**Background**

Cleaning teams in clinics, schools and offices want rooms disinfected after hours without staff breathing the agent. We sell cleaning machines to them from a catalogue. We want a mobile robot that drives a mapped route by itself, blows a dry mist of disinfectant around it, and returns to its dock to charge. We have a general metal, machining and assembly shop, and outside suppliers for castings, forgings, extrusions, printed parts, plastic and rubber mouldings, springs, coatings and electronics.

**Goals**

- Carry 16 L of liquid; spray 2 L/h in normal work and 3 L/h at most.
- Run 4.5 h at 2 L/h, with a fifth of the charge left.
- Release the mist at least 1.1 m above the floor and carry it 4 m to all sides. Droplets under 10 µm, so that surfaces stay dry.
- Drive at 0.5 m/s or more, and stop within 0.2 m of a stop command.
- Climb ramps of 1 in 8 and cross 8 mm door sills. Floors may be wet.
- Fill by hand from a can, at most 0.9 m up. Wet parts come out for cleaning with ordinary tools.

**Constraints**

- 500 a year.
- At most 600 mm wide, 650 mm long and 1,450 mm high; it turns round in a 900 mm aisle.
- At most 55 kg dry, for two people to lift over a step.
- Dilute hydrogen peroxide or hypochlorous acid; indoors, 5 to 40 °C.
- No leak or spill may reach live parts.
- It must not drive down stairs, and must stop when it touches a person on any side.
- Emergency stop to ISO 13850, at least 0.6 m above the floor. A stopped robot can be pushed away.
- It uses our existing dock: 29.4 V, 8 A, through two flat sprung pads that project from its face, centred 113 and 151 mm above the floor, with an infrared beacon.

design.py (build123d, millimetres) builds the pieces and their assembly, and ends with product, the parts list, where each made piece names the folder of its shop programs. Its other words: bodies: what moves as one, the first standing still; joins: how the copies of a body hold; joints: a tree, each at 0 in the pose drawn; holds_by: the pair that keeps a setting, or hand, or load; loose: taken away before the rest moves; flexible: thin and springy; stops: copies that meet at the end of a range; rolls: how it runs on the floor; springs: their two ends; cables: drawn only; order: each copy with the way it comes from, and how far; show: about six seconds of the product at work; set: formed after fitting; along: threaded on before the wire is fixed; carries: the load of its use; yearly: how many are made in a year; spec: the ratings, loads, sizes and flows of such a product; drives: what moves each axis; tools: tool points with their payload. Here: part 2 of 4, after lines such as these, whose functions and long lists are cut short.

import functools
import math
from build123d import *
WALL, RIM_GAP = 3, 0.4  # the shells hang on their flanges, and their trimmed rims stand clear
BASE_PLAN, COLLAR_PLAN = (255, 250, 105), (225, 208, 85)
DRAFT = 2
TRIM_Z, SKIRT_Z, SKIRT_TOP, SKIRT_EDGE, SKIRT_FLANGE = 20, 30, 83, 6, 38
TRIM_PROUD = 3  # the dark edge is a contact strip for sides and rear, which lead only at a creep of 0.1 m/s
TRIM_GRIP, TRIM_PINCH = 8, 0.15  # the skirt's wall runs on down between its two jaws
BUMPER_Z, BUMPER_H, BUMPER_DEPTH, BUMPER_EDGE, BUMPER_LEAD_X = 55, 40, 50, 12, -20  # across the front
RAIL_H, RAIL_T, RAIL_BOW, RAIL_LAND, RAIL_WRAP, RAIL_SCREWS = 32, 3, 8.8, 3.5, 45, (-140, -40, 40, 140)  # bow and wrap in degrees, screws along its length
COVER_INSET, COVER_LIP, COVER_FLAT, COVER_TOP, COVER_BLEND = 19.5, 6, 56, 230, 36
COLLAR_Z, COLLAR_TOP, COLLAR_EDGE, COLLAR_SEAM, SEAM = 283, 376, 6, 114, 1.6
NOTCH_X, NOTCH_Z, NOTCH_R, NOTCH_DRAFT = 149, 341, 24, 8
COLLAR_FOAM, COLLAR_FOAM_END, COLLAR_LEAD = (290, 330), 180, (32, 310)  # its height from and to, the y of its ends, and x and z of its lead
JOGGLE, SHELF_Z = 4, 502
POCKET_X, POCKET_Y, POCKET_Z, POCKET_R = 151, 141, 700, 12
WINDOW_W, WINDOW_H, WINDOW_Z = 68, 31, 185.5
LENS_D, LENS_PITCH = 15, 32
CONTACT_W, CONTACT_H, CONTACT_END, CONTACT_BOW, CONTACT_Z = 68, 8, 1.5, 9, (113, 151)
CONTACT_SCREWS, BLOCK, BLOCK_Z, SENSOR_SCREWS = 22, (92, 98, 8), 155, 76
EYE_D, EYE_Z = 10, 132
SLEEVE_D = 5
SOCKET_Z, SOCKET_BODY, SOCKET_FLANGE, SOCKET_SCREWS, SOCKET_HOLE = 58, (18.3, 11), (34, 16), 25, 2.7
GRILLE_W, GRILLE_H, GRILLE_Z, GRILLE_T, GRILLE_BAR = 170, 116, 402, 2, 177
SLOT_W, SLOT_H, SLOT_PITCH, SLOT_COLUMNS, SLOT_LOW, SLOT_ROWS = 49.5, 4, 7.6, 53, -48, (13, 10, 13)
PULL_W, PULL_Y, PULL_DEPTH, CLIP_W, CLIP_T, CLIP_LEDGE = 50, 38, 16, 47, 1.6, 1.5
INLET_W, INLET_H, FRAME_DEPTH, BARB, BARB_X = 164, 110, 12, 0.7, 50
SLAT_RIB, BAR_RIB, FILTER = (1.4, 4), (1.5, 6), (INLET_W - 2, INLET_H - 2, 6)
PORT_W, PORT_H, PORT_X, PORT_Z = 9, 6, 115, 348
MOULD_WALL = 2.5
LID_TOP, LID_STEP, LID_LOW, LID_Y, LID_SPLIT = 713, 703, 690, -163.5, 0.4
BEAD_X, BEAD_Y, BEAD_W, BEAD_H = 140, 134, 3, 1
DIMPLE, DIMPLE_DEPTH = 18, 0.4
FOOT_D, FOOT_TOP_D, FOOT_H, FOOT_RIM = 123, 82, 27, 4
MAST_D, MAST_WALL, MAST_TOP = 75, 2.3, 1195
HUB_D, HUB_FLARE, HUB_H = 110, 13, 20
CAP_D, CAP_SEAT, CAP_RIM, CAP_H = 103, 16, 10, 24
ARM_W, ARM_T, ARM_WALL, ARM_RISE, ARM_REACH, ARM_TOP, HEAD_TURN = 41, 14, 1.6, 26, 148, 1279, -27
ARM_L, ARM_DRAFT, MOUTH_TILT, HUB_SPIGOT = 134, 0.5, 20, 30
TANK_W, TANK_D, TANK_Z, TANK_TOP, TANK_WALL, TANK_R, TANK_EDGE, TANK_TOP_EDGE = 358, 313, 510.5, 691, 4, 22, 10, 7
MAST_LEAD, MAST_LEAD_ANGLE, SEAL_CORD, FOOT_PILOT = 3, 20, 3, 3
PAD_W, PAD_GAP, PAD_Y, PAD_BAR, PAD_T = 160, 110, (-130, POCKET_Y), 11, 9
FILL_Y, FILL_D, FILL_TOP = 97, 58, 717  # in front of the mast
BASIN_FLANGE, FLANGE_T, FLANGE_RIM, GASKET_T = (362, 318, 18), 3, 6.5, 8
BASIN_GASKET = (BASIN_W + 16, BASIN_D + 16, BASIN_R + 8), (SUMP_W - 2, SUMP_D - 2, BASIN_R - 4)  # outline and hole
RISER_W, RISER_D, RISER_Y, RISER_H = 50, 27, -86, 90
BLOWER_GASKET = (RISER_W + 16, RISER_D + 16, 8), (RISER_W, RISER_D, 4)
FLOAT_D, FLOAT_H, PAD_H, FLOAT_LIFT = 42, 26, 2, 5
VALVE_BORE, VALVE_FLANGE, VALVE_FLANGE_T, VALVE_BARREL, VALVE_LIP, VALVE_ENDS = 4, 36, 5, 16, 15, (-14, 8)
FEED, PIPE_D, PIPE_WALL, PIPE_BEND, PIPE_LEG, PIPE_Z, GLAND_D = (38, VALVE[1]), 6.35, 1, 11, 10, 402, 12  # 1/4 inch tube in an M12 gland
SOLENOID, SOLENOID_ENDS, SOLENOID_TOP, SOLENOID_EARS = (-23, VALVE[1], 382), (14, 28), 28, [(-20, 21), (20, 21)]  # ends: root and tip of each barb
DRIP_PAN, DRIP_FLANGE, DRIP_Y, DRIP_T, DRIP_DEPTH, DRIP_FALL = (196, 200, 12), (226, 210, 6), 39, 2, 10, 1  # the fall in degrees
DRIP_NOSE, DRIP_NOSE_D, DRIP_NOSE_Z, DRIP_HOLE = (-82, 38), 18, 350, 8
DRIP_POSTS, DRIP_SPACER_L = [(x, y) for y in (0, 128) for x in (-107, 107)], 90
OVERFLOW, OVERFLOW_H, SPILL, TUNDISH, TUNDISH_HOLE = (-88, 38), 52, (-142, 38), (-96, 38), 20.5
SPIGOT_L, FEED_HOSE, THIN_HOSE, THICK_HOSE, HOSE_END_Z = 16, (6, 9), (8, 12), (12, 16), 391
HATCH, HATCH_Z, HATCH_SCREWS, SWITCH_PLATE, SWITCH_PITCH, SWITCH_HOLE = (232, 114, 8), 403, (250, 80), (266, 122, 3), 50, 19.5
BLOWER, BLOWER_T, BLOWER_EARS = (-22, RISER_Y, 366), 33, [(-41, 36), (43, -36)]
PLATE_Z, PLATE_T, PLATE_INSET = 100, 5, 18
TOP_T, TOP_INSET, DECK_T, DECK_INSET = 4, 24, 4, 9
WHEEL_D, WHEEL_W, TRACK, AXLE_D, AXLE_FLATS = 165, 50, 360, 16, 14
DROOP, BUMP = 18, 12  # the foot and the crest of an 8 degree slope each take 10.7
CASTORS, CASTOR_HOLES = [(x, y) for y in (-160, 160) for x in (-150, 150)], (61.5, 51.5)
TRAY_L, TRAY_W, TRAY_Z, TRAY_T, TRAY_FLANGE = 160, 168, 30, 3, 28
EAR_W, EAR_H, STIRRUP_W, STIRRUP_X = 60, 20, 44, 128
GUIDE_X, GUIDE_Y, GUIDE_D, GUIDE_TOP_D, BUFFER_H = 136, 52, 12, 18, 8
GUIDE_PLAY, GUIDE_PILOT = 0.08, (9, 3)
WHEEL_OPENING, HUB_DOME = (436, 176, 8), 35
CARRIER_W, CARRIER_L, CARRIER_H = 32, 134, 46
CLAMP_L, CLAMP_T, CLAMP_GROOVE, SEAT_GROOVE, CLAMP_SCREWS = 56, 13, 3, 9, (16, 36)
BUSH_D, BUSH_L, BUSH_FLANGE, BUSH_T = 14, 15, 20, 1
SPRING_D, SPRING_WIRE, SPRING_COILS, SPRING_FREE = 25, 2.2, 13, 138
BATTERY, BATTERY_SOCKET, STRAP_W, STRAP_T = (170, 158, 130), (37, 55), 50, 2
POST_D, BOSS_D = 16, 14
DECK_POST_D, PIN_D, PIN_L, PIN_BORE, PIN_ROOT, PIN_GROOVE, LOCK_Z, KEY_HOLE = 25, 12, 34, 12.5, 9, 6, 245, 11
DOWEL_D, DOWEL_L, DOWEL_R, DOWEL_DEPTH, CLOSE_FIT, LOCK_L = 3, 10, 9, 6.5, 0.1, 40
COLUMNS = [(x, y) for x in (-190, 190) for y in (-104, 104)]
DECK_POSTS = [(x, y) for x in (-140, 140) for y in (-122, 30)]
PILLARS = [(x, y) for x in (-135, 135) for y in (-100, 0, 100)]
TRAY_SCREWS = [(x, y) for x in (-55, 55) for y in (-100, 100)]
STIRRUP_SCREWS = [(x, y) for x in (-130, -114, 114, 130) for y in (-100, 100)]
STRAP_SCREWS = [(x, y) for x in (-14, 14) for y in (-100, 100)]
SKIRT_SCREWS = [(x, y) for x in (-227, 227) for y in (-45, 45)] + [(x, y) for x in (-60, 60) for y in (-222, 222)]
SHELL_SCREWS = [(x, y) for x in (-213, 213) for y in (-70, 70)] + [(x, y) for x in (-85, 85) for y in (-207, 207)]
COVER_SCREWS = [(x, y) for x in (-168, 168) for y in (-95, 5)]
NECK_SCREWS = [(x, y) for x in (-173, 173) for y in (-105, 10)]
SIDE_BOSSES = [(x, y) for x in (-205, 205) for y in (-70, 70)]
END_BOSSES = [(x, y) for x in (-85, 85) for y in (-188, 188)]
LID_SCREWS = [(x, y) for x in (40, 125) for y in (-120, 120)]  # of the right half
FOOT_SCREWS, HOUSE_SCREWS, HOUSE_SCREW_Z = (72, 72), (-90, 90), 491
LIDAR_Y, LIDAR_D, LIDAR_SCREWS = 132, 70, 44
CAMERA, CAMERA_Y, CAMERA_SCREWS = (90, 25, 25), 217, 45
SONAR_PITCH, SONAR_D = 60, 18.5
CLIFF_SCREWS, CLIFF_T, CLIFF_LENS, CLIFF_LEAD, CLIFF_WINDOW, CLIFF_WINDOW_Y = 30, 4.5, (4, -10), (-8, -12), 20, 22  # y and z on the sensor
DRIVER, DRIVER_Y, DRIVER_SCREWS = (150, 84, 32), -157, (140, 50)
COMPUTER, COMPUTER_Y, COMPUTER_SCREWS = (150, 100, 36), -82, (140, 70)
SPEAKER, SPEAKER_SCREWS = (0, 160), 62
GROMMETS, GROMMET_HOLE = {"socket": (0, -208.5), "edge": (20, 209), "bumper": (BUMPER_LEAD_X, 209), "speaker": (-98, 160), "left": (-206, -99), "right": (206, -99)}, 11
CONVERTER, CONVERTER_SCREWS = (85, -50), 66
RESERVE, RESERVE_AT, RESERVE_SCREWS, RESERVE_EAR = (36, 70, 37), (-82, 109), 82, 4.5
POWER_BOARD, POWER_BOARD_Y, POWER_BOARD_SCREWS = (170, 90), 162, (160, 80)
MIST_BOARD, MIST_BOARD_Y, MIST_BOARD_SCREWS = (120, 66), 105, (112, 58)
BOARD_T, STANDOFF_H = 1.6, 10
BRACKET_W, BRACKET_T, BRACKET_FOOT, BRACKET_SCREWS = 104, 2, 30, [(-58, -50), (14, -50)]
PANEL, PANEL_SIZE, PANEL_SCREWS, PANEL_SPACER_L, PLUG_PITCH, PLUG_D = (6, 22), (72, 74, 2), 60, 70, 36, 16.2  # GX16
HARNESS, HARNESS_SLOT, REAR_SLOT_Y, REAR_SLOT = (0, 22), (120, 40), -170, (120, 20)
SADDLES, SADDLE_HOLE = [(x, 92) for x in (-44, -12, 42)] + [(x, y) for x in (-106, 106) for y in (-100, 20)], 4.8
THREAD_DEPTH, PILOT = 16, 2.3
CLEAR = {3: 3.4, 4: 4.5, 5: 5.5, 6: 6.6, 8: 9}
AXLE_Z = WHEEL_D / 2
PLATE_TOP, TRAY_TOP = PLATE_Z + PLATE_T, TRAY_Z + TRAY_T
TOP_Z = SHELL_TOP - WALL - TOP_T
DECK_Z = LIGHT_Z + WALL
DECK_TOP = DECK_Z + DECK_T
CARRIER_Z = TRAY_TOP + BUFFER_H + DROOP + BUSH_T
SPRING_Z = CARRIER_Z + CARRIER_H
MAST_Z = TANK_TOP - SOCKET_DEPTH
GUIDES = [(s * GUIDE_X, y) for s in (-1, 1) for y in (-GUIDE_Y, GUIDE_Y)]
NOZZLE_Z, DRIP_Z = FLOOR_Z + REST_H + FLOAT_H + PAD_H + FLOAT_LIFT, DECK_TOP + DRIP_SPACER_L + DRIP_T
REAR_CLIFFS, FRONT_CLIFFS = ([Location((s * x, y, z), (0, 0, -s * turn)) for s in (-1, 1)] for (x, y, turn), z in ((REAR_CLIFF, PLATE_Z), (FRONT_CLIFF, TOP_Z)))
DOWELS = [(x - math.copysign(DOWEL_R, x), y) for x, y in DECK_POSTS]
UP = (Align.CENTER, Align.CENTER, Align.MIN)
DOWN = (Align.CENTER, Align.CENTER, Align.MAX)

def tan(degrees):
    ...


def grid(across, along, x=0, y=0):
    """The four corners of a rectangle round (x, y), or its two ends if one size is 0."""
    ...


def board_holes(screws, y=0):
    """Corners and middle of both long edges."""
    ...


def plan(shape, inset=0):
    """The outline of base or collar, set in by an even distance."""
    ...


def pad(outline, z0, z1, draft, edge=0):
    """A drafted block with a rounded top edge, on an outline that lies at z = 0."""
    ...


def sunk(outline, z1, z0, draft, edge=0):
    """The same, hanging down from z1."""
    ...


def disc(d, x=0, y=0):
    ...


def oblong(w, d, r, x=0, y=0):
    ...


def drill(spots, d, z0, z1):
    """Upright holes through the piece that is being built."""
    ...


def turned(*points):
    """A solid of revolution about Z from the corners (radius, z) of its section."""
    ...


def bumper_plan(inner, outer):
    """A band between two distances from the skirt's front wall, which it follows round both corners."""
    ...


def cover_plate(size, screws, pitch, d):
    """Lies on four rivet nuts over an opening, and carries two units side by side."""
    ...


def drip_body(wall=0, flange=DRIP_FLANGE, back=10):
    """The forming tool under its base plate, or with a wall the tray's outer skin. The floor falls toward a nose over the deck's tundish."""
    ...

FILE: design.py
def make_drip_tray():  # lies under every seal and hose end in the basin's floor, and over the mist board, the plugs and the battery; after two thumb screws it slides out through the hatch
    with BuildPart() as tray:
        add(drip_body(DRIP_T, back=0))
        add(drip_body(), mode=Mode.SUBTRACT)
        drill([DRIP_NOSE], DRIP_HOLE, DRIP_NOSE_Z - DRIP_T, DRIP_Z)
        drill(DRIP_POSTS[2:], CLEAR[4], DRIP_Z - DRIP_T, DRIP_Z)
    return tray.part


def gasket(outline, hole):
    """Soft EPDM foam, 4 kPa, drawn free; fitted, it is squeezed from 8 to 5.5."""
    with BuildPart() as foam:
        with BuildSketch():
            RectangleRounded(*outline)
            RectangleRounded(*hole, mode=Mode.SUBTRACT)
        extrude(amount=GASKET_T)
    return foam.part


def make_basin_gasket():  # stretched round the tank's sump
    return gasket(*BASIN_GASKET)


def make_blower_gasket():
    return gasket(*BLOWER_GASKET)


def make_switch_plate():  # shuts the hatch, and carries the power switch and the brake release
    return cover_plate(SWITCH_PLATE, HATCH_SCREWS, SWITCH_PITCH, SWITCH_HOLE)


def pad_corners():
    (rear, front), outer, inner = PAD_Y, PAD_W / 2, PAD_GAP / 2
    half = [(inner, front - PAD_BAR), (inner, rear), (outer, rear), (outer, front)]
    return [*half, *[(-x, y) for x, y in half[::-1]]]


def make_tank_pad():  # squeezed from 9 to 6 under the upper housing; it holds the tank down, and leads spills to the rear, away from the stop button
    with BuildPart() as strip:
        with BuildSketch() as outline:
            Polygon(*pad_corners(), align=None)
            fillet(outline.vertices(), 4)
        extrude(amount=PAD_T)
    return strip.part


def lid_body(wall=0, split_x=LID_SPLIT):
    """The right half. The rear edge comes down in two rounded steps."""
    rear, x = LID_Y + wall, POCKET_X - 1 - wall
    with BuildPart() as lid:
        add(pad(oblong(2 * x, 400, POCKET_R - 1 - wall, y=POCKET_Y - 1 - wall - 200), LID_LOW, LID_TOP - wall, 1, 3.5 - wall))
        with BuildSketch(Plane.YZ) as side:
            steps = [(rear + 0.3, LID_STEP - wall), (rear + 5, LID_STEP - wall), (rear + 6, LID_TOP - wall)]
            Polygon((rear, LID_LOW), *steps, (200, LID_TOP - wall), (200, LID_LOW), align=None)
            for corner, r in zip(steps, (3 - wall, 1 + wall, 5 - wall)):
                fillet(side.vertices().sort_by_distance((*corner, 0))[0], r)
        extrude(amount=200, both=True, mode=Mode.INTERSECT)
        split(bisect_by=Plane.YZ.offset(split_x))
    return lid.part


def dimples():
    """Centres of the honeycomb on the right half, clear of border, mast foot and filler."""
    spots = [(DIMPLE * (i + 0.6 + j % 2 / 2), DIMPLE * math.sqrt(3) / 2 * j) for i in range(8) for j in range(-8, 9)]
    edge = DIMPLE / 2 + BEAD_W
    return [(x, y) for x, y in spots if x < BEAD_X - edge and abs(y) < BEAD_Y - edge and math.hypot(x, y) > FOOT_D / 2 + edge - 2 and math.hypot(x, y - FILL_Y) > FILL_D / 2 + edge + 2]


@functools.cache
def make_right_lid():
    under = LID_TOP - MOULD_WALL
    foot_screws = [(x, y) for x, y in grid(*FOOT_SCREWS) if x > 0]
    with BuildPart() as lid:
        add(lid_body())
        add(lid_body(MOULD_WALL, -1), mode=Mode.SUBTRACT)
        with BuildSketch(Plane.YZ):  # only the rear edge reaches below the housing's pocket
            Polygon((LID_Y + 4, LID_LOW), (LID_Y + 5, POCKET_Z), (200, POCKET_Z), (200, LID_LOW), align=None)
        extrude(amount=200, mode=Mode.SUBTRACT)
        with BuildSketch(Plane.XY.offset(LID_TOP)):  # raised border
            RectangleRounded(2 * BEAD_X + BEAD_W, 2 * BEAD_Y + BEAD_W, 12)
            RectangleRounded(2 * BEAD_X - BEAD_W, 2 * BEAD_Y - BEAD_W, 12 - BEAD_W, mode=Mode.SUBTRACT)
            split(bisect_by=Plane.YZ.offset(LID_SPLIT))
        extrude(amount=BEAD_H)
        with BuildSketch(Plane.XY.offset(LID_TOP)):
            with Locations(*dimples()):
                RegularPolygon(DIMPLE / 2 - 0.8, 6, major_radius=False, rotation=30)
        extrude(amount=-DIMPLE_DEPTH, mode=Mode.SUBTRACT)
        for x, y in LID_SCREWS + foot_screws:
            add(sunk(disc(7, x, y), under, POCKET_Z, 1))
        for x, y in LID_SCREWS:
            add(pad(disc(PILOT + 0.1, x, y), POCKET_Z, under, 0.6), mode=Mode.SUBTRACT)
        drill(foot_screws, CLEAR[3], POCKET_Z, LID_TOP)
        drill([(0, 0)], FOOT_TOP_D + 1, under, LID_TOP)
        drill([(0, FILL_Y)], FILL_D + 1, under, LID_TOP)
    return lid.part


def make_left_lid():
    return make_right_lid().mirror(Plane.YZ)


def make_fill_cap():  # a soft bung, 0.2 tight a side, with a tab to peel it out by and a vent; its flange lies on the tank's neck at z = 0
    r, depth, rim = FILL_D / 2 - TANK_WALL + 0.25, 12, FILL_D / 2 + 2
    with BuildPart() as cap:
        add(turned((0, -depth), (r - 1.2, -depth), (r - 0.1, 2 - depth), (r, 0), (rim, 0), (rim - 0.05, 2), (r - 2, 2), (r - 2.3, 2 - depth), (0, 2 - depth)))
        add(pad(oblong(24, 26, 6, y=rim + 8), 0, 2, 1.5))
        add(pad(oblong(14, 2, 0.8, y=rim + 17), 2, 3.5, 3))  # a bead for wet gloves
        drill([(0, 10)], 2, -depth, 0)
    return cap.part


def make_mast_foot():
    r, rim, low = MAST_D / 2, FOOT_D / 2, TANK_TOP - FOOT_PILOT - LID_TOP
    slope = (FOOT_H - FOOT_RIM) / (rim - FOOT_TOP_D / 2)
    with BuildPart() as foot:
        add(turned((r + 0.2, FOOT_H), (FOOT_TOP_D / 2, FOOT_H), (rim - 0.1, FOOT_RIM), (rim, 0), (rim - 2.5, 0), (rim - 2.7, FOOT_RIM - 1),
                   (r + 3.6, FOOT_RIM - 1 + slope * (rim - r - 6.3)), (r + 2.45, low + 1.5), (r + 1.6, low), (r + 0.7, low)))  # its sleeve centres the tank's socket and traps the O-ring
        for x, y in grid(*FOOT_SCREWS):
            with BuildPart(mode=Mode.PRIVATE) as boss:
                add(sunk(disc(6.6, x, y), FOOT_H, 0, 1))
                add(turned((0, 0), (rim - 1.3, 0), (rim - 1.3, FOOT_RIM - 0.5), (FOOT_TOP_D / 2 - 1.3, FOOT_H - 0.5), (0, FOOT_H - 0.5)), mode=Mode.INTERSECT)
            add(boss.part)
        for x, y in grid(*FOOT_SCREWS):
            add(pad(disc(PILOT + 0.1, x, y), 0, 11.5, 0.6), mode=Mode.SUBTRACT)
    return foot.part


def make_mast():
    r, top = MAST_D / 2, MAST_TOP - MAST_Z
    return turned((r - MAST_WALL, 0), (r - MAST_LEAD * tan(MAST_LEAD_ANGLE), 0), (r, MAST_LEAD), (r, top), (r - MAST_WALL, top))


def make_nozzle_hub():
    """Its shoulder, at z = 0, sits on the mast; the tapered spigot is solvent-cemented in the tube."""
    r, rim, seat = MAST_D / 2 - MAST_WALL, HUB_D / 2, CAP_D / 2 + 0.05
    return turned((r - 0.9, -HUB_SPIGOT), (r - 0.3, 2 - HUB_SPIGOT), (r - 0.03, 0), (MAST_D / 2, 0), (rim, HUB_FLARE), (rim - 0.2, HUB_H), (seat + 0.1, HUB_H), (seat, CAP_SEAT),
                  (seat - 1.8, CAP_SEAT), (seat - 1.9, HUB_FLARE - 0.5), (r - 2.3, 0), (r - 2.7, -HUB_SPIGOT))


def arm_plane(turn=0):
    """At an arm's root, above the hub's shoulder: Z runs out along the arm, X across it."""
    way = Vector(1, 0, tan(ARM_RISE)).normalized()
    root = Vector(ARM_REACH, 0, ARM_TOP - MAST_TOP) - way * ARM_L
    return Plane(Rot(0, 0, turn) * Plane(root, (0, 1, 0), way).location)


def arm_outline(inset=0):
    return oblong(ARM_W - 2 * inset, ARM_T - 2 * inset, ARM_T / 2 - 1 - inset)


def cap_body(wall=0):
    r = CAP_D / 2 - wall
    return turned((0, CAP_SEAT), (r, CAP_SEAT), (r - 0.2, CAP_SEAT + CAP_RIM - 0.6 * wall), (18 - 0.3 * wall, CAP_SEAT + CAP_H - 1 - wall), (0, CAP_SEAT + CAP_H - wall))


def arm_hole(turn):
    with BuildPart() as hole:
        with BuildSketch(arm_plane(turn)):
            add(arm_outline(-0.05))
        extrude(amount=ARM_L)
    return hole.part


def make_hub_cap():
    with BuildPart() as cap:
        add(cap_body())
        add(cap_body(MOULD_WALL), mode=Mode.SUBTRACT)
        for turn in range(0, 360, 90):
            add(arm_hole(turn), mode=Mode.SUBTRACT)
    return cap.part


def arm_body(wall=0):
    with BuildPart() as arm:
        add(pad(arm_outline(wall), 0, ARM_L + 6, ARM_DRAFT))
        split(bisect_by=Plane((0, 0, ARM_L), z_dir=(0, 1, tan(ARM_RISE + MOUTH_TILT))), keep=Keep.BOTTOM)  # the mouth faces up and a little outward
    return arm.part


def make_nozzle_arm():
    with BuildPart() as arm:
        add(arm_body())
        add(arm_body(ARM_WALL), mode=Mode.SUBTRACT)
    return arm.part


# ---- Air inlet and docking face; Z points out of the wall


def clip_limits():
    """The grille's spring clip tapers between these two faces."""
    return sunk(oblong(CLIP_W, 200, 1), 0, -PULL_DEPTH - 1, 1) + pad(oblong(CLIP_W, 200, 1), 0, CLIP_LEDGE, 1)


def make_grille():
    top, w = INLET_H / 2 - 0.3, CLIP_T
    with BuildPart() as grille:
        add(pad(oblong(GRILLE_W, GRILLE_H, 4), 0, GRILLE_T, 30))
        add(pad(oblong(GRILLE_BAR, 7, 1.5, y=3.5 - GRILLE_H / 2), 0, GRILLE_T, 5))
        add(sunk(oblong(INLET_W - 0.6, 2 * top, 3.7), 0, -FRAME_DEPTH, 1.5))  # holds the filter
        add(pad(oblong(INLET_W - 4, 2 * top - 3.4, 2), -FRAME_DEPTH, 0, 1), mode=Mode.SUBTRACT)
        with BuildSketch():
            for column, rows in zip((-1, 0, 1), SLOT_ROWS):
                with Locations(*[(column * SLOT_COLUMNS, SLOT_LOW + k * SLOT_PITCH) for k in range(rows)]):
                    Rectangle(SLOT_W, SLOT_H)
        extrude(amount=GRILLE_T, mode=Mode.SUBTRACT)
        for k in range(max(SLOT_ROWS) - 1):  # ribs behind slats and bars
            add(sunk(oblong(INLET_W - 2.4, SLAT_RIB[0], 0.3, y=SLOT_LOW + (k + 0.5) * SLOT_PITCH), 0, -SLAT_RIB[1], 1))
        for side in (-1, 1):
            add(sunk(oblong(BAR_RIB[0], 2 * top - 1.8, 0.3, x=side * (SLOT_COLUMNS / 2 + 0.8)), 0, -BAR_RIB[1], 1))
        add(pad(oblong(PULL_W + 2.5, 40, 0.5, y=PULL_Y + 20), -FRAME_DEPTH, 0, 1), mode=Mode.SUBTRACT)
        add(sunk(oblong(PULL_W + 2.2, 40, 0.5, y=PULL_Y + 20), GRILLE_T, 0, 1), mode=Mode.SUBTRACT)
        with BuildPart(mode=Mode.PRIVATE) as clip:  # a U-spring with a barb; a fingernail on the end of its free leg presses it down with 9 N
            with BuildSketch(Plane.YZ):
                Polygon((PULL_Y, 0), (PULL_Y + 0.6, w - PULL_DEPTH), (top - w - 0.6, w - PULL_DEPTH), (top - w, 0), (top - w + 0.1, CLIP_LEDGE), (top - 0.2, CLIP_LEDGE),
                        (top - 0.1, 0), (top, -WALL - 0.4), (top + 0.3 + BARB, -WALL - 0.4), (top + 0.3 + BARB, -WALL - 1), (top - 0.2, -WALL - 5), (top - 0.6, -PULL_DEPTH),
                        (PULL_Y - w + 0.6, -PULL_DEPTH), (PULL_Y - w, 0), align=None)
            extrude(amount=PULL_W, both=True)
            add(clip_limits(), mode=Mode.INTERSECT)
        add(clip.part)
        for x in (-BARB_X, BARB_X):  # two fixed barbs along the lower edge are hooked in first
            with BuildSketch(Plane.YZ.offset(x)):
                Polygon((0.8 - top, -WALL - 0.4), (-top - 0.3 - BARB, -WALL - 0.4), (-top - 0.3 - BARB, -WALL - 1), (0.8 - top, -WALL - 7), align=None)
            extrude(amount=6, both=True)
    return grille.part


def make_filter():  # open-cell foam, a little larger than its frame
    with BuildPart() as foam:
        with BuildSketch():
            RectangleRounded(*FILTER[:2], 3)
            with Locations((0, PULL_Y - CLIP_T + 20)):
                RectangleRounded(PULL_W + 8, 41, 2, mode=Mode.SUBTRACT)
        extrude(amount=FILTER[2])
    return foam.part


def make_sensor_window():
    with BuildPart() as window:
        with BuildSketch():
            RectangleRounded(WINDOW_W, WINDOW_H, 2.2)
            with Locations(*grid(LENS_PITCH, 0, y=-1)):
                Circle(LENS_D / 2 + 0.3, mode=Mode.SUBTRACT)
        extrude(amount=WALL)
    return window.part


def make_contact_block():  # inside the rear wall; carries window, docking sensor and eye, and backs the contacts
    with BuildPart() as block:
        with BuildSketch():
            with Locations((0, -1)):
                RectangleRounded(BLOCK[0], BLOCK[1] - 4, 4)
            with Locations((0, WINDOW_Z - BLOCK_Z - 1)):
                RectangleRounded(WINDOW_W - 12, LENS_D + 1, 3, mode=Mode.SUBTRACT)
            with Locations((0, EYE_Z - BLOCK_Z)):
                Circle(EYE_D / 2, mode=Mode.SUBTRACT)
        extrude(amount=BLOCK[2])
        drill([(x, z - BLOCK_Z) for z in CONTACT_Z for x, _ in grid(CONTACT_SCREWS, 0)], SLEEVE_D + 0.2, 0, BLOCK[2])
        drill(grid(SENSOR_SCREWS, 0, y=WINDOW_Z - BLOCK_Z - 1), PILOT, 0, BLOCK[2])
    return block.part


def contact_outline():
    with BuildSketch() as outline:
        with BuildLine():
            Polyline((-CONTACT_W / 2, CONTACT_END), (-CONTACT_W / 2, 0), (CONTACT_W / 2, 0), (CONTACT_W / 2, CONTACT_END))
            ThreePointArc((CONTACT_W / 2, CONTACT_END), (0, CONTACT_END + CONTACT_BOW), (-CONTACT_W / 2, CONTACT_END))
        make_face()
    return outline.sketch


def make_charging_contact():
    with BuildPart() as contact:
        with BuildSketch(Plane.XZ):
            add(contact_outline())
        extrude(amount=CONTACT_H / 2, both=True)
        drill(grid(CONTACT_SCREWS, 0), 3, 0, 6.5)  # M3
        drill(grid(CONTACT_SCREWS, 0), 2.5, 0, 7.8)
    return contact.part


# ---- Frame and suspension


def castor_screws():
    return [spot for x, y in CASTORS for spot in grid(*CASTOR_HOLES, x, y)]


def cliff_screws(places):
    return [tuple((at * Pos(x, y)).position)[:2] for at in places for x, y in grid(CLIFF_SCREWS, 0)]


def base_plate_taps():
    return {8: castor_screws(), 5: TRAY_SCREWS + STIRRUP_SCREWS + STRAP_SCREWS, 4: SKIRT_SCREWS + grid(*DRIVER_SCREWS, y=DRIVER_Y) + grid(SPEAKER_SCREWS, 0, *SPEAKER),
            3: board_holes(POWER_BOARD_SCREWS, POWER_BOARD_Y) + cliff_screws(REAR_CLIFFS)}


def top_plate_taps():
    return {4: SHELL_SCREWS + COVER_SCREWS + grid(*COMPUTER_SCREWS, y=COMPUTER_Y) + grid(0, PANEL_SCREWS, *PANEL), 3: cliff_screws(FRONT_CLIFFS)}


def top_plate_fits():
    """Made in the jig: H7 for the guide posts' pilots, and close holes for each deck post's screw and dowel."""
    return {GUIDE_PILOT[0]: GUIDES, 6 + CLOSE_FIT: DECK_POSTS, DOWEL_D + CLOSE_FIT: DOWELS}


def deck_taps():
    return {4: NECK_SCREWS + BRACKET_SCREWS + DRIP_POSTS + grid(0, CONVERTER_SCREWS, *CONVERTER) + grid(0, RESERVE_SCREWS, *RESERVE_AT), 3: board_holes(MIST_BOARD_SCREWS, MIST_BOARD_Y)}


def make_base_plate():
    with BuildPart() as plate:
        with BuildSketch():
            add(plan(BASE_PLAN, PLATE_INSET))
            RectangleRounded(*WHEEL_OPENING, mode=Mode.SUBTRACT)  # wheels, carriers and battery
        extrude(amount=PLATE_T)
        drill(COLUMNS, CLEAR[6], 0, PLATE_T)
        drill(GROMMETS.values(), GROMMET_HOLE, 0, PLATE_T)
        for d, spots in base_plate_taps().items():
            drill(spots, d, 0, PLATE_T)
    return plate.part


def make_top_plate():
    with BuildPart() as plate:
        with BuildSketch():
            add(plan(BASE_PLAN, TOP_INSET))
            with Locations((0, -BASE_PLAN[1] + TOP_INSET)):  # the contact block passes here
                RectangleRounded(BLOCK[0] + 12, 48, 6, mode=Mode.SUBTRACT)
            with Locations(HARNESS):
                SlotOverall(*HARNESS_SLOT, mode=Mode.SUBTRACT)
            with Locations((0, REAR_SLOT_Y)):
                SlotOverall(*REAR_SLOT, mode=Mode.SUBTRACT)
        extrude(amount=TOP_T)
        drill(COLUMNS, CLEAR[6], 0, TOP_T)
        drill([TUNDISH], TUNDISH_HOLE, 0, TOP_T)
        drill(SADDLES, SADDLE_HOLE, 0, TOP_T)
        drill(grid(LIDAR_SCREWS, LIDAR_SCREWS, y=LIDAR_Y) + grid(CAMERA_SCREWS, 0, y=CAMERA_Y), 4, 0, TOP_T)
        for d, spots in {**top_plate_taps(), **top_plate_fits()}.items():
            drill(spots, d, 0, TOP_T)
    return plate.part


def make_deck():
    with BuildPart() as deck:
        with BuildSketch():
            add(plan(COLLAR_PLAN, DECK_INSET))
            with Locations(PANEL):  # the chassis' sockets rise through here
                RectangleRounded(PANEL_SIZE[0] + 6, PANEL_SIZE[1] + 6, 8, mode=Mode.SUBTRACT)
        extrude(amount=DECK_T)
        drill([OVERFLOW], TUNDISH_HOLE, 0, DECK_T)
        drill(DECK_POSTS, CLEAR[6], 0, DECK_T)
        drill(PILLARS, CLEAR[5], 0, DECK_T)
        drill(SIDE_BOSSES + END_BOSSES, CLEAR[4], 0, DECK_T)
        for d, spots in deck_taps().items():
            drill(spots, d, 0, DECK_T)
    return deck.part


def make_socket_panel():  # stands on the chassis; the sprayer's plugs are screwed on from above, through the hatch
    with BuildPart() as panel:
        with BuildSketch():
            RectangleRounded(*PANEL_SIZE[:2], 6)
        extrude(amount=PANEL_SIZE[2])
        drill(grid(PLUG_PITCH, 0), PLUG_D, 0, PANEL_SIZE[2])
        drill(grid(0, PANEL_SCREWS), CLEAR[4], 0, PANEL_SIZE[2])
    return panel.part


def folded(corners, t, length):
    """Sheet of thickness t along X, whose middle runs through corners (y, z); inside radius t."""
    with BuildPart() as sheet:
        with BuildSketch(Plane.YZ):
            with BuildLine():
                FilletPolyline(*corners, radius=1.5 * t)
            trace(line_width=t)
        extrude(amount=length / 2, both=True)
    return sheet.part


def hat(crown_y, crown_z, brim_y, brim_z):
    return [(-brim_y, brim_z), (-crown_y, brim_z), (-crown_y, crown_z), (crown_y, crown_z), (crown_y, brim_z), (brim_y, brim_z)]


def tray_section():
    return hat((TRAY_W - TRAY_T) / 2, TRAY_T / 2, TRAY_W / 2 + TRAY_FLANGE, PLATE_Z - TRAY_Z - TRAY_T / 2)


def ear_section():
    """Two ears, turned up from the tray's floor, stop the battery sideways."""
    x = BATTERY[0] / 2 + 1 + TRAY_T / 2
    return [(-x, EAR_H), (-x, TRAY_T / 2), (x, TRAY_T / 2), (x, EAR_H)]


def make_battery_tray():  # comes down with the battery on four screws
    with BuildPart() as tray:
        add(folded(tray_section(), TRAY_T, TRAY_L))
        add(folded(ear_section(), TRAY_T, EAR_W).rotate(Axis.Z, 90))
        drill(TRAY_SCREWS + STRAP_SCREWS, CLEAR[5], 50, PLATE_Z)
    return tray.part


def stirrup_holes(spots):
    return [(x - STIRRUP_X, y) for x, y in spots if x > 0]


def make_stirrup():  # holds the feet of two guide posts; with it off, wheel and carrier slide out downward
    with BuildPart() as stirrup:
        add(folded(tray_section(), TRAY_T, STIRRUP_W))
        drill(stirrup_holes(GUIDES), CLEAR[6], 0, TRAY_T)
        drill(stirrup_holes(STIRRUP_SCREWS), CLEAR[5], 50, PLATE_Z)
    return stirrup.part


def strap_section():
    """Its crown squeezes a 4 mm foam pad to 3 on the battery."""
    return hat(BATTERY[1] / 2 + 3, TRAY_TOP + BATTERY[2] + 3 + STRAP_T / 2 - PLATE_TOP, TRAY_W / 2 + TRAY_FLANGE, STRAP_T / 2)


def make_battery_strap():
    with BuildPart() as strap:
        add(folded(strap_section(), STRAP_T, STRAP_W))
        drill(STRAP_SCREWS, CLEAR[5], 0, STRAP_T)
    return strap.part


def make_battery_pad():
    with BuildPart() as strip:
        with BuildSketch():
            RectangleRounded(STRAP_W - 4, BATTERY[1] - 18, 4)
        extrude(amount=4)
    return strip.part


def bracket_section():
    back = RISER_Y + BLOWER_T / 2 + BRACKET_T / 2
    return [(back + BRACKET_FOOT, BRACKET_T / 2), (back, BRACKET_T / 2), (back, BLOWER[2] + 45 - DECK_TOP)]


def make_blower_bracket():
    with BuildPart() as bracket:
        add(folded(bracket_section(), BRACKET_T, BRACKET_W))
        drill([(x - BLOWER[0], y) for x, y in BRACKET_SCREWS], CLEAR[4], 0, BRACKET_T)
        with BuildSketch(Plane.XZ):
            with Locations(*[(x, BLOWER[2] - DECK_TOP + z) for x, z in BLOWER_EARS]):
                Circle(CLEAR[4] / 2)
        extrude(amount=100, mode=Mode.SUBTRACT)
    return bracket.part


def rod_profile(d, length, c=0.5):
    return [(d / 2 - c, 0), (d / 2, c), (d / 2, length - c), (d / 2 - c, length)]


def guide_profile():
    """The carrier runs on the lower part; the shoulder carries the upper buffer, the spring stands round the upper part, and the pilot sets the posts' spacing."""
    shoulder, top = SPRING_Z + BUSH_T + BUMP + BUFFER_H - TRAY_TOP, TOP_Z - TRAY_TOP
    r, big, pilot, end = (GUIDE_D - GUIDE_PLAY) / 2, GUIDE_TOP_D / 2, GUIDE_PILOT[0] / 2 - 0.01, top + GUIDE_PILOT[1]
    return [(r - 0.8, 0), (r, 0.8), (r, shoulder), (big - 0.5, shoulder), (big, shoulder + 0.5), (big, top - 0.5), (big - 0.5, top), (pilot, top), (pilot, end - 0.4), (pilot - 0.4, end)]


def tap_drill(d):
    return {3: 2.5, 4: 3.3, 5: 4.2, 6: 5, 8: 6.8}[d]


def post(profile, thread, ends=(1, -1)):
    """A turned post with a blind tapped hole in its foot (1) and its top (-1)."""
    top, r, deep = profile[-1][1], tap_drill(thread) / 2, THREAD_DEPTH + 4
    hole = [(thread / 2, 0), (thread / 2, THREAD_DEPTH), (r, THREAD_DEPTH), (r, deep), (0, deep + r / tan(59))]
    foot = hole[::-1] if 1 in ends else [(0, 0)]
    head = [(x, top - z) for x, z in hole] if -1 in ends else [(0, top)]
    return turned(*foot, *profile, *head)


COLUMN_L, DECK_POST_L, PILLAR_L = TOP_Z - PLATE_TOP, DECK_Z - TOP_Z - TOP_T, SHELF_Z - WALL - DECK_TOP
SIDE_BOSS_L, END_BOSS_L = COLLAR_TOP - WALL - DECK_TOP, NOTCH_Z - WALL - DECK_TOP
SKIRT_SPACER_L, COVER_SPACER_L = PLATE_Z - SKIRT_TOP, COVER_TOP - WALL - TOP_Z - TOP_T


def make_guide_post():
    return post(guide_profile(), 6)


def make_column():
    return post(rod_profile(POST_D, COLUMN_L), 6)

def make_deck_post():  # a pin of the sprayer's deck drops into it, and a lock screw enters the pin's groove
    r, floor = PIN_BORE / 2, DECK_POST_L - PIN_L - 2
    with BuildPart() as socket:
        add(post(rod_profile(DECK_POST_D, DECK_POST_L), 6, (1,)))
        add(turned((0, floor - r / tan(59)), (r, floor), (r, DECK_POST_L - 1), (r + 1, DECK_POST_L), (0, DECK_POST_L)), mode=Mode.SUBTRACT)
        with BuildSketch(Plane.YZ):  # M5
            with Locations((0, LOCK_Z - TOP_Z - TOP_T)):
                Circle(2.5)
        extrude(amount=DECK_POST_D, mode=Mode.SUBTRACT)
        drill([(-DOWEL_R, 0)], DOWEL_D, 0, DOWEL_DEPTH + 1)  # a spring pin turns that hole toward the neck's
    return socket.part


def pin_profile():
    r, low = PIN_D / 2, LOCK_Z - PIN_GROOVE / 2 - (DECK_Z - PIN_L)
    return [(r - 1.5, 0), (r, 1.5), (r, low), (PIN_ROOT / 2, low), (PIN_ROOT / 2, low + PIN_GROOVE), (r, low + PIN_GROOVE), (r, PIN_L - 0.5), (r - 0.5, PIN_L)]


def make_deck_pin():
    return post(pin_profile(), 6, (-1,))


def make_basin_pillar():
    return post(rod_profile(POST_D, PILLAR_L), 5)


def make_side_boss():
    return post(rod_profile(BOSS_D, SIDE_BOSS_L), 4, (1,))


def make_end_boss():
    return post(rod_profile(BOSS_D, END_BOSS_L), 4, (1,))


SEAT_Z = AXLE_Z - AXLE_FLATS / 2 - CARRIER_Z
NOTCH_FLOOR = SEAT_Z + SEAT_GROOVE
CLAMP_Z = AXLE_Z + AXLE_FLATS / 2 - CLAMP_GROOVE


def make_wheel_carrier():
    with BuildPart() as carrier:
        with BuildSketch():
            RectangleRounded(CARRIER_W, CARRIER_L, 6)
        extrude(amount=CARRIER_H)
        with Locations((0, 0, NOTCH_FLOOR)):
            Box(CARRIER_W, CLAMP_L + 1, CARRIER_H, align=UP, mode=Mode.SUBTRACT)
        with Locations((0, 0, SEAT_Z)):  # the axle's lower flat lies here
            Box(CARRIER_W, AXLE_D + 0.1, CARRIER_H, align=UP, mode=Mode.SUBTRACT)
        with Locations(*[(0, y, CARRIER_H) for _, y in grid(0, 2 * GUIDE_Y)]):  # H7 for the bushes
            CounterSinkHole(BUSH_D / 2, BUSH_D / 2 + 0.4, counter_sink_angle=90)
        with Locations(*below(grid(0, 2 * GUIDE_Y), 0)):
            CounterSinkHole(BUSH_D / 2, BUSH_D / 2 + 0.4, counter_sink_angle=90)
        drill(grid(*CLAMP_SCREWS), 6, NOTCH_FLOOR - 19, NOTCH_FLOOR)
        drill(grid(*CLAMP_SCREWS), tap_drill(6), 0, NOTCH_FLOOR)
    return carrier.part


def make_axle_clamp():  # stands 2 clear of the carrier, so that its screws squeeze the axle's flats
    with BuildPart() as clamp:
        with BuildSketch():
            RectangleRounded(CARRIER_W, CLAMP_L, 4)
        extrude(amount=CLAMP_T)
        Box(CARRIER_W, AXLE_D + 0.1, CLAMP_GROOVE, align=UP, mode=Mode.SUBTRACT)
        drill(grid(*CLAMP_SCREWS), CLEAR[6], 0, CLAMP_T)
    return clamp.part


def ring(outer, inner, z0, z1):
    return turned((inner / 2, z0), (outer / 2, z0), (outer / 2, z1), (inner / 2, z1))


def make_spring():
    return ring(SPRING_D, SPRING_D - 2 * SPRING_WIRE, 0, TOP_Z - SPRING_Z)


def board(size, screws):
    with BuildPart() as blank:
        with BuildSketch():
            RectangleRounded(*size, 3)
        extrude(amount=BOARD_T)
        drill(board_holes(screws), 3.2, 0, BOARD_T)
    return blank.part


def make_power_board():
    return board(POWER_BOARD, POWER_BOARD_SCREWS)


def make_mist_board():
    return board(MIST_BOARD, MIST_BOARD_SCREWS)


# ---- Bought units. The hub wheel's axis is Z, with its closed side outward.
HUB_RIM, HUB_MAGNETS, HUB_STATOR, HUB_STACK, HUB_TEETH, HUB_POLES = 64, 58, 54.5, (-12, 11), 27, 30
HUB_BEARING, HUB_BEARING_Z, AXLE_END, AXLE_BORE = (17, 35, 10), (-23, 20), -62, 9  # 6003 bearings
AXLE_SHOULDER = GUIDE_X + CARRIER_W / 2 - TRACK / 2
CASTOR_D, CASTOR_W, CASTOR_TRAIL, CASTOR_PLATE, CASTOR_T, CASTOR_RACE, CASTOR_HUB = 75, 25, 30, (77, 67), 2.5, 50, 32
BLOWER_R, BLOWER_OUT, LIDAR_BASE, LIDAR_H = 44, 48.5, 32, 57


def make_hub_axle():
    r, (inner, outer) = HUB_BEARING[0] / 2, HUB_BEARING_Z
    with BuildPart() as axle:
        add(turned((AXLE_BORE / 2, AXLE_END), (AXLE_D / 2 - 0.5, AXLE_END), (AXLE_D / 2, AXLE_END + 0.5), (AXLE_D / 2, AXLE_SHOULDER), (r, AXLE_SHOULDER), (r, inner + 10),
                   (r + 2, inner + 10), (r + 2, outer), (r, outer), (r, outer + 9.5), (0, outer + 9.5), (0, 0), (AXLE_BORE / 2, 0)))
        with Locations(*[(0, s * (AXLE_FLATS / 2 + 2), AXLE_END) for s in (-1, 1)]):
            Box(AXLE_D, 4, AXLE_SHOULDER - AXLE_END, align=UP, mode=Mode.SUBTRACT)
    return axle.part


def make_hub_stator():
    with BuildPart() as stator:
        with BuildSketch(Plane.XY.offset(HUB_STACK[0])):
            Circle(34)
            Circle(27, mode=Mode.SUBTRACT)
            with PolarLocations(43, HUB_TEETH):
                Rectangle(20, 4.4)
            with PolarLocations(HUB_STATOR - 1.4, HUB_TEETH):
                Rectangle(2.2, 10)
        extrude(amount=HUB_STACK[1] - HUB_STACK[0])
        add(turned((HUB_BEARING[0] / 2 + 2, -10), (14, -10), (14, -4), (27, -4), (27, 0), (14, 0), (14, 6), (HUB_BEARING[0] / 2 + 2, 6)))
    return stator.part


def make_hub_winding():
    low, high = HUB_STACK
    with BuildPart() as winding:
        with Locations((0, 0, (low + high) / 2)):
            with PolarLocations(44, HUB_TEETH):
                Box(14, 8.2, high - low + 8)
                Box(14, 4.4, high - low, mode=Mode.SUBTRACT)
        add(ring(78, 72, low - 4, low - 2))  # the links from coil to coil
    return winding.part


def make_hub_sensor_board():  # Hall sensors and the encoder's head
    with BuildPart() as sensor:
        with BuildSketch(Plane.XY.offset(HUB_STACK[0] - 4)):
            Circle(52)
            Circle(28, mode=Mode.SUBTRACT)
            split(bisect_by=Plane.XZ, keep=Keep.BOTTOM)
        extrude(amount=-1.6)
        with Locations((0, 0, HUB_STACK[0] - 5.6)):
            with PolarLocations(46, 3, 50, 120):
                Box(4, 4, 1.5, align=DOWN)
    return sensor.part


def make_hub_shell():  # the dome on its closed side holds the brake
    seat, face = HUB_BEARING[1] / 2, HUB_BEARING_Z[1] + HUB_BEARING[2]
    return turned((HUB_MAGNETS, -21), (HUB_RIM, -21), (HUB_RIM, 21), (HUB_RIM - 4, 23), (47, 23), (44, HUB_DOME), (0, HUB_DOME), (0, face + 1), (seat - 3, face + 1), (seat - 3, face), (seat, face),
                  (seat, HUB_BEARING_Z[1]), (seat + 4, HUB_BEARING_Z[1]), (seat + 5, face + 1), (41, face + 1), (43, 19), (HUB_MAGNETS, 19))


def make_hub_brake():  # magnet body with its coil, springs and armature as one piece, keyed to the axle and drawn released
    r = HUB_BEARING[0] / 2 + 2
    return turned((r, 6), (14, 6), (14, 11.5), (35, 11.5), (35, 15.5), (40, 15.5), (40, 27.7), (23.5, 27.7), (23.5, 17), (r, 17))


def make_hub_brake_lining():
    return ring(79, 52, 28, HUB_BEARING_Z[1] + HUB_BEARING[2] + 1)


def make_hub_magnets():
    with BuildPart() as magnets:
        add(ring(2 * HUB_MAGNETS, 2 * HUB_STATOR + 1, *HUB_STACK))
        with PolarLocations(HUB_STATOR + 0.5, HUB_POLES):
            Box(4.6, 1.2, 40, mode=Mode.SUBTRACT)
    return magnets.part


def make_hub_cover():
    seat, z = HUB_BEARING[1] / 2, HUB_BEARING_Z[0]
    with BuildPart() as cover:
        add(turned((seat - 4, z - 1.5), (HUB_RIM - 1, z - 1), (HUB_RIM - 1, -21), (seat + 6, -21), (seat + 4, z + 10), (seat, z + 10), (seat, z), (seat - 4, z)))
        with Locations((0, 0, z - 0.5)):
            with PolarLocations(HUB_RIM - 5, 6):
                Cylinder(3.2, 2.3, align=DOWN)  # its six screws
    return cover.part


def make_bearing_inner():
    return ring(HUB_BEARING[0] + 8.8, HUB_BEARING[0], 0, HUB_BEARING[2])


def make_bearing_outer():
    return ring(HUB_BEARING[1], HUB_BEARING[0] + 8.9, 0, HUB_BEARING[2])


def make_tyre():
    with BuildPart() as tyre:
        add(ring(WHEEL_D, 2 * HUB_RIM, -WHEEL_W / 2, WHEEL_W / 2))
        fillet(tyre.edges().filter_by(GeomType.CIRCLE).group_by(SortBy.RADIUS)[-1], 9)
        for z in (-9, 7):
            add(ring(WHEEL_D + 2, WHEEL_D - 4, z, z + 2), mode=Mode.SUBTRACT)
    return tyre.part


def make_castor_plate():
    with BuildPart() as plate:
        extrude(oblong(*CASTOR_PLATE, 6), -CASTOR_T)
        drill(grid(*CASTOR_HOLES), 8.2, -CASTOR_T, 0)
        add(turned((0, -CASTOR_T), (18, -CASTOR_T), (23, -6.5), (5, -6.5), (5, -14.2), (7.4, -14.2), (4.8, -16.6), (0, -16.6)))  # upper race and king pin
    return plate.part


def make_castor_fork():
    top, axle = -11.5, CASTOR_D / 2 - PLATE_Z
    with BuildPart() as fork:
        with BuildSketch(Plane.XZ):
            with Locations((0, top - PLATE_Z)):
                RectangleRounded(CASTOR_HUB + 2 * CASTOR_T, 2 * PLATE_Z, 2.5 * CASTOR_T)
                RectangleRounded(CASTOR_HUB, 2 * PLATE_Z - 2 * CASTOR_T, 1.5 * CASTOR_T, mode=Mode.SUBTRACT)
        extrude(amount=CASTOR_D, both=True)
        with BuildSketch(Plane.YZ):
            with Locations((-CASTOR_TRAIL, axle)):
                Circle(10.4)
            with Locations((0, top - 4.5)):
                Rectangle(CASTOR_RACE, 9)
            make_hull()
        extrude(amount=CASTOR_D, both=True, mode=Mode.INTERSECT)
        with Locations((0, 0, top)):
            Cone(CASTOR_RACE / 2, 23, 4.9, align=UP)  # lower race
            Cylinder(5.1, 27, mode=Mode.SUBTRACT)
        with Locations(Location((0, -CASTOR_TRAIL, axle), (0, 90, 0))):
            Cylinder(4, CASTOR_HUB + 2 * CASTOR_T + 10.4)
        for side in (-1, 1):  # bolt head and nut
            with BuildSketch(Plane((side * (CASTOR_HUB / 2 + CASTOR_T), -CASTOR_TRAIL, axle), (0, 1, 0), (side, 0, 0))):
                RegularPolygon(6.5, 6, major_radius=False)
            extrude(amount=5.2)
    return fork.part


def make_castor_wheel():
    with BuildPart() as wheel:
        Cylinder(CASTOR_D / 2, CASTOR_W)
        fillet(wheel.edges().filter_by(GeomType.CIRCLE), 4)
        with Locations((0, 0, -CASTOR_W / 2), (0, 0, CASTOR_W / 2)):
            Cylinder(25, 15, mode=Mode.SUBTRACT)
        Cylinder(9, CASTOR_HUB - 0.4)
        Hole(4.1)
    return wheel.part


def make_bush():
    r, end = BUSH_D / 2 + 0.02, BUSH_T - BUSH_L  # sold oversize for an H7 bore
    return turned((GUIDE_D / 2, BUSH_T), (BUSH_FLANGE / 2, BUSH_T), (BUSH_FLANGE / 2, 0), (r, 0), (r, end + 0.8), (r - 0.5, end), (GUIDE_D / 2, end))


def make_buffer():
    return ring(GUIDE_TOP_D, GUIDE_D - 0.3, 0, BUFFER_H)


def make_grommet():
    r = GROMMET_HOLE / 2
    return turned((3, -2), (r - 0.5, -2), (r + 0.7, -0.3), (r + 0.7, 0), (r, 0), (r, PLATE_T), (r + 1.5, PLATE_T), (r + 1.5, PLATE_T + 1.5), (3, PLATE_T + 1.5))


def slot_guard(length, width):
    # A cut length of grommet strip, butted round a slot in the top plate; drawn endless
    with BuildPart() as guard:
        for out, z, height, taper in ((2, TOP_T, 1.5, 0), (0, 0, TOP_T, 0), (0.7, 0, -0.3, 0), (0.7, -0.3, -1.7, 35)):
            with BuildSketch(Plane.XY.offset(z)):
                SlotOverall(length + 2 * out, width + 2 * out)
            extrude(amount=height, taper=taper)
        with BuildSketch():
            SlotOverall(length - 3, width - 3)
        extrude(amount=2 * TOP_T, both=True, mode=Mode.SUBTRACT)
    return guard.part


def make_wire_saddle():  # hangs by a split arrow; cables are pushed in through the slit at its foot
    r = SADDLE_HOLE / 2 - 0.05
    with BuildPart() as saddle:
        with BuildSketch(Plane.XZ):
            with Locations((0, -18)):
                RectangleRounded(27, 36, 3)
                RectangleRounded(24, 33, 1.5, mode=Mode.SUBTRACT)
            with Locations((0, -36)):
                Rectangle(0.8, 6, mode=Mode.SUBTRACT)
        extrude(amount=3, both=True)
        add(turned((0, 0), (r, 0), (r, TOP_T + 0.2), (r + 0.4, TOP_T + 0.2), (r - 0.7, TOP_T + 4), (0, TOP_T + 4)))
        Box(2.4, 6, TOP_T + 4, align=UP, mode=Mode.SUBTRACT)
    return saddle.part


def make_edge_trim():  # a cut length, butted at the front; drawn endless
    floor, flare = SKIRT_Z - TRIM_GRIP, TRIM_GRIP * tan(DRAFT)
    with BuildPart() as trim:
        with BuildSketch(Plane.XY.offset(TRIM_Z)):
            add(plan(BASE_PLAN, -TRIM_PROUD))
            add(plan(BASE_PLAN, WALL + 3), mode=Mode.SUBTRACT)
        extrude(amount=SKIRT_Z - TRIM_Z)
        chamfer([e for f in trim.faces().filter_by(Plane.XY) for e in f.outer_wire().edges()], TRIM_PROUD - 0.5)
        outer, inner = (pad(plan(BASE_PLAN, inset - flare), floor, SKIRT_Z + 1, DRAFT) for inset in (TRIM_PINCH, WALL - TRIM_PINCH))
        add(outer - inner, mode=Mode.SUBTRACT)  # its steel core springs both jaws onto the wall
    return trim.part


def make_bumper():
    """It switches at 5 and gives 35. Lidar, camera and sonars slow the robot to 0.2 m/s within half a metre of anything, and down a ramp to 0.1. From 0.2 on the level it stops in 22."""
    with BuildPart() as foam:
        extrude(bumper_plan(RAIL_T, RAIL_T + BUMPER_DEPTH), BUMPER_H / 2, both=True)
        back = bumper_plan(0, RAIL_T)
        fillet([e for f in foam.faces().filter_by(Plane.XY) for e in f.edges() if back.distance_to(e @ 0.5) > BUMPER_DEPTH], BUMPER_EDGE)
    return foam.part


def make_collar_bumper():  # for what overhangs the bumper; its back follows the collar's draft
    low, high = COLLAR_FOAM
    with BuildPart() as foam:
        add(pad(plan(COLLAR_PLAN, -BUMPER_DEPTH), low, high, 0))
        fillet([e for f in foam.faces().filter_by(Plane.XY) for e in f.edges()], BUMPER_EDGE)
        add(pad(plan(COLLAR_PLAN), COLLAR_Z, NOTCH_Z, DRAFT), mode=Mode.SUBTRACT)
        split(bisect_by=Plane.XZ.offset(-COLLAR_FOAM_END), keep=Keep.BOTTOM)
    return foam.part


def make_led_tape():
    with BuildPart() as tape:
        with BuildSketch():
            add(plan(COLLAR_PLAN, DECK_INSET - 1.5))
            add(plan(COLLAR_PLAN, DECK_INSET), mode=Mode.SUBTRACT)
        extrude(amount=3)
    return tape.part


def make_battery():
    with BuildPart() as pack:
        Box(*BATTERY, align=UP)
        fillet(pack.edges(), 4)
        with Locations((*BATTERY_SOCKET, BATTERY[2])):
            Box(22, 16, 9, align=UP)  # its XT90 socket
    return pack.part


def make_reserve_battery():  # its ears are thick, so that no screw reaches the neck under the deck
    with BuildPart() as pack:
        extrude(oblong(RESERVE[0], RESERVE_SCREWS + 10, 3), RESERVE_EAR)
        extrude(oblong(RESERVE[0], RESERVE[1], 3), RESERVE[2])
        drill(grid(0, RESERVE_SCREWS), CLEAR[4], 0, RESERVE_EAR)
    return pack.part


def flanged_case(size, screws, fins):
    """A case between two screw flanges 3 thick, with cooling slots in its top."""
    with BuildPart() as case:
        extrude(oblong(size[0], size[1], 3), 3)
        extrude(oblong(screws[0] - 12, size[1], 3), size[2])
        with Locations((0, 0, size[2])):
            with GridLocations((screws[0] - 24) / fins, 0, fins, 1):
                Box(4, size[1] - 16, 8, mode=Mode.SUBTRACT)
        drill(grid(*screws), CLEAR[4], 0, 3)
    return case.part


def make_speaker():
    with BuildPart() as speaker:
        add(flanged_case((SPEAKER_SCREWS + 10, 40, 18), (SPEAKER_SCREWS, 0), 1))
        with Locations((0, 0, 18)):
            Cone(6, 17, 5, align=DOWN, mode=Mode.SUBTRACT)
    return speaker.part


def make_lidar_base():
    with BuildPart() as base:
        Cylinder(LIDAR_D / 2, LIDAR_BASE, align=UP)
        Cylinder(5, LIDAR_BASE + 12, align=UP)
        drill(grid(LIDAR_SCREWS, LIDAR_SCREWS), 3, 0, 6)
    return base.part


def make_lidar_head():
    with BuildPart() as head:
        with Locations((0, 0, LIDAR_BASE + 0.5)):
            Cylinder(LIDAR_D / 2 - 2, LIDAR_H - LIDAR_BASE - 0.5, align=UP)
        fillet(head.edges().group_by(Axis.Z)[-1], 5)
        drill([(0, 0)], 10.1, LIDAR_BASE, LIDAR_BASE + 12.1)
        with Locations(*[Location((x, LIDAR_D / 2 - 2, LIDAR_BASE + 12), (90, 0, 0)) for x in (-11, 11)]):
            Cylinder(5.5, 14, mode=Mode.SUBTRACT)  # laser and receiver
    return head.part


def make_camera():
    with BuildPart() as camera:
        with BuildSketch(Plane.XZ):
            RectangleRounded(CAMERA[0], CAMERA[2], 9, align=(Align.CENTER, Align.MAX))
        extrude(amount=CAMERA[1] / 2, both=True)
        with Locations(*[Location((x, CAMERA[1] / 2, -CAMERA[2] / 2), (90, 0, 0)) for x in (-28, -8, 14, 30)]):
            Cylinder(4.5, 2, mode=Mode.SUBTRACT)
        drill(grid(CAMERA_SCREWS, 0), 3, -6, 0)
    return camera.part


def make_sonar():  # its barbs catch behind the wall
    r = SONAR_D / 2
    return turned((0, 1), (r - 1.5, 1), (r - 1, 1.6), (r + 2, 1), (r + 2, 0), (r, 0), (r, -WALL - 0.3), (r + 0.55, -WALL - 0.3), (r - 0.3, -9), (r - 0.3, -18), (0, -18))


def make_cliff_sensor():  # hangs from z = 0, and looks down and 45 degrees toward +Y
    (y, z), back = CLIFF_LENS, CLIFF_LEAD[0]
    with BuildPart() as sensor:
        extrude(oblong(CLIFF_SCREWS + 8, 14, 5), -CLIFF_T)
        with BuildSketch(Plane.YZ):
            Polygon((back, 0), (back, z - 6), (y - 6, z - 6), (y + 6, z + 6), (y + 6, 0), align=None)
        extrude(amount=10, both=True)
        drill(grid(CLIFF_SCREWS, 0), CLEAR[3], -CLIFF_T, 0)
    return sensor.part


def make_eye():
    r = EYE_D / 2
    return turned((0, 1.5), (r - 1, 1.2), (r + 1, 0.6), (r + 1, 0), (r - 0.1, 0), (r - 0.1, -13), (r - 0.6, -14), (0, -14))


def make_docking_sensor():
    with BuildPart() as sensor:
        extrude(oblong(SENSOR_SCREWS + 9, 22, 3), -2)
        extrude(oblong(SENSOR_SCREWS - 12, 22, 3), -13)
        with GridLocations(LENS_PITCH, 0, 2, 1):
            Cylinder(LENS_D / 2, BLOCK[2] + WALL - 1, align=UP)
        drill(grid(SENSOR_SCREWS, 0), CLEAR[3], -2, 0)
    return sensor.part


def make_ring_terminal():
    with BuildPart() as terminal:
        with BuildSketch():
            with Locations((-6, 0)):
                SlotOverall(19, 7)
            Circle(1.6, mode=Mode.SUBTRACT)
        extrude(amount=0.8)
        with Locations((-12, 0, 0)):
            Box(7, 4.5, 4.5, align=UP)
    return terminal.part


def make_sleeve():  # carries the charging current from terminal to contact, so that no plastic lies in that joint
    return ring(SLEEVE_D, 3.2, 0, BLOCK[2] + WALL)


def make_charge_socket():  # the female half, as it is live from the battery
    with BuildPart() as socket:
        extrude(oblong(*SOCKET_FLANGE, 2), 2)
        extrude(oblong(*SOCKET_BODY, 2.4), -12)
        extrude(oblong(SOCKET_BODY[0] - 2, SOCKET_BODY[1] - 2.4, 1.5), 6, both=True, mode=Mode.SUBTRACT)
        with BuildSketch(Plane.XY.offset(-6)):
            SlotOverall(13.4, 6)
        extrude(amount=7.5)
        drill(grid(7.2, 0), 3.6, -6, 2)
        drill(grid(SOCKET_SCREWS, 0), SOCKET_HOLE, 0, 2)
    return socket.part


def make_humidity_sensor():
    with BuildPart() as sensor:
        extrude(oblong(PORT_W, PORT_H, 1.4), WALL)
        extrude(oblong(PORT_W + 10, PORT_H + 8, 2), -5)
    return sensor.part


def make_blower_case():
    """Inlet toward +Z, outlet toward +Y."""
    out_x, t = -BLOWER[0], BLOWER_T
    with BuildPart() as case:
        for wall, mode in ((0, Mode.ADD), (2, Mode.SUBTRACT)):
            with BuildSketch(Plane.XY.offset(wall - t / 2)):
                with Locations((3, 0)):
                    Circle(BLOWER_R + 2 - wall)
                with Locations((out_x, 0)):
                    Rectangle(RISER_W + 6 - 2 * wall, BLOWER_OUT + wall, align=(Align.CENTER, Align.MIN))
            extrude(amount=t - 2 * wall, mode=mode)
        drill([(0, 0)], 58, 0, t)
        with Locations((0, 0, 2 - t / 2)):
            Cylinder(15, 14, align=UP)  # the motor's stator
        with BuildSketch(Plane.XY.offset(-t / 2)):
            for x, y in BLOWER_EARS:
                SlotCenterPoint((0.9 * x, 0.9 * y), (x, y), 10)
            Circle(BLOWER_R - 3, mode=Mode.SUBTRACT)
        extrude(amount=2)
        drill(BLOWER_EARS, CLEAR[4], -t, 0)
    return case.part


def make_blower_wheel():
    low = 3 - BLOWER_T / 2
    with BuildPart() as wheel:
        add(turned((15.1, low), (37, low), (37, low + 1.5), (17, low + 1.5), (17, low + 15), (0, low + 15), (0, low + 13.1), (15.1, low + 13.1)))
        with BuildSketch(Plane.XY.offset(low)):
            with PolarLocations(33, 24):
                Rectangle(8, 1.2, rotation=30)
        extrude(amount=BLOWER_T - 7)
    return wheel.part


def make_atomiser():
    """Its neck, with the 20 mm disc, stands up through the basin's floor at z = 0; driver and heat sink hang below."""
    with BuildPart() as unit:
        extrude(oblong(46, 46, 4), -28)
        with Locations((0, 0, -28)):
            with GridLocations(7, 0, 6, 1):
                Box(3.5, 46, 22, mode=Mode.SUBTRACT)
        Cylinder(14, 10, align=UP)
        drill([(0, 0)], 20, 7, 10)
        add(ring(37, 30, -2, 0), mode=Mode.SUBTRACT)
    return unit.part


def o_ring(bore, cord):
    with BuildPart() as seal:
        Torus((bore + cord) / 2, cord / 2)
    return seal.part


def make_float():
    r = FLOAT_D / 2
    return turned((0, 0), (r - 1, 0), (r, 1), (r, FLOAT_H - 1), (r - 1, FLOAT_H), (7, FLOAT_H), (7, FLOAT_H + PAD_H), (0, FLOAT_H + PAD_H))


def make_solenoid_valve():  # its bore, along X, is drawn open, as it is with the coil on
    (root, tip), r, bore = SOLENOID_ENDS, FEED_HOSE[0] / 2, VALVE_BORE / 2
    half = [(9, root), (r + 0.2, root), (r + 0.2, tip - 5), (r + 0.5, tip - 5), (r - 0.2, tip), (bore, tip)]
    with BuildPart() as valve:
        add(turned(*half, *[(x, -z) for x, z in half[::-1]]).rotate(Axis.Y, 90))
        add(pad(oblong(26, 28, 3, y=20), -8, SOLENOID_TOP - 2, 0))  # the potted coil
        add(pad(oblong(50, 14, 4, y=SOLENOID_EARS[0][1]), SOLENOID_TOP - 2, SOLENOID_TOP, 0))
        drill(SOLENOID_EARS, CLEAR[3], 0, SOLENOID_TOP)
    return valve.part


def make_pipe_gland():  # body, insert and cap nut as one piece
    bore, r = (PIPE_D - 0.09) / 2, GLAND_D / 2
    with BuildPart() as gland:
        add(turned((bore, -8), (r, -8), (r, 0), (7, 0), (7, 16), (5, 19), (bore, 19)))
        with Locations((0, 0, 0), (0, 0, 9)):
            add(nut(GLAND_D, 15, 5))
    return gland.part


def make_level_switch():  # stem with a low and a high float as one piece
    floats = [(r, z + rise) for z in (10, 36) for r, rise in ((3, 0), (9, 0), (9, 16), (3, 16))]
    return turned((0, -16), (4, -16), (4, 0), (8, 0), (8, 4), (3, 4), *floats, (3, 60), (5.5, 60), (5.5, 62), (0, 62))
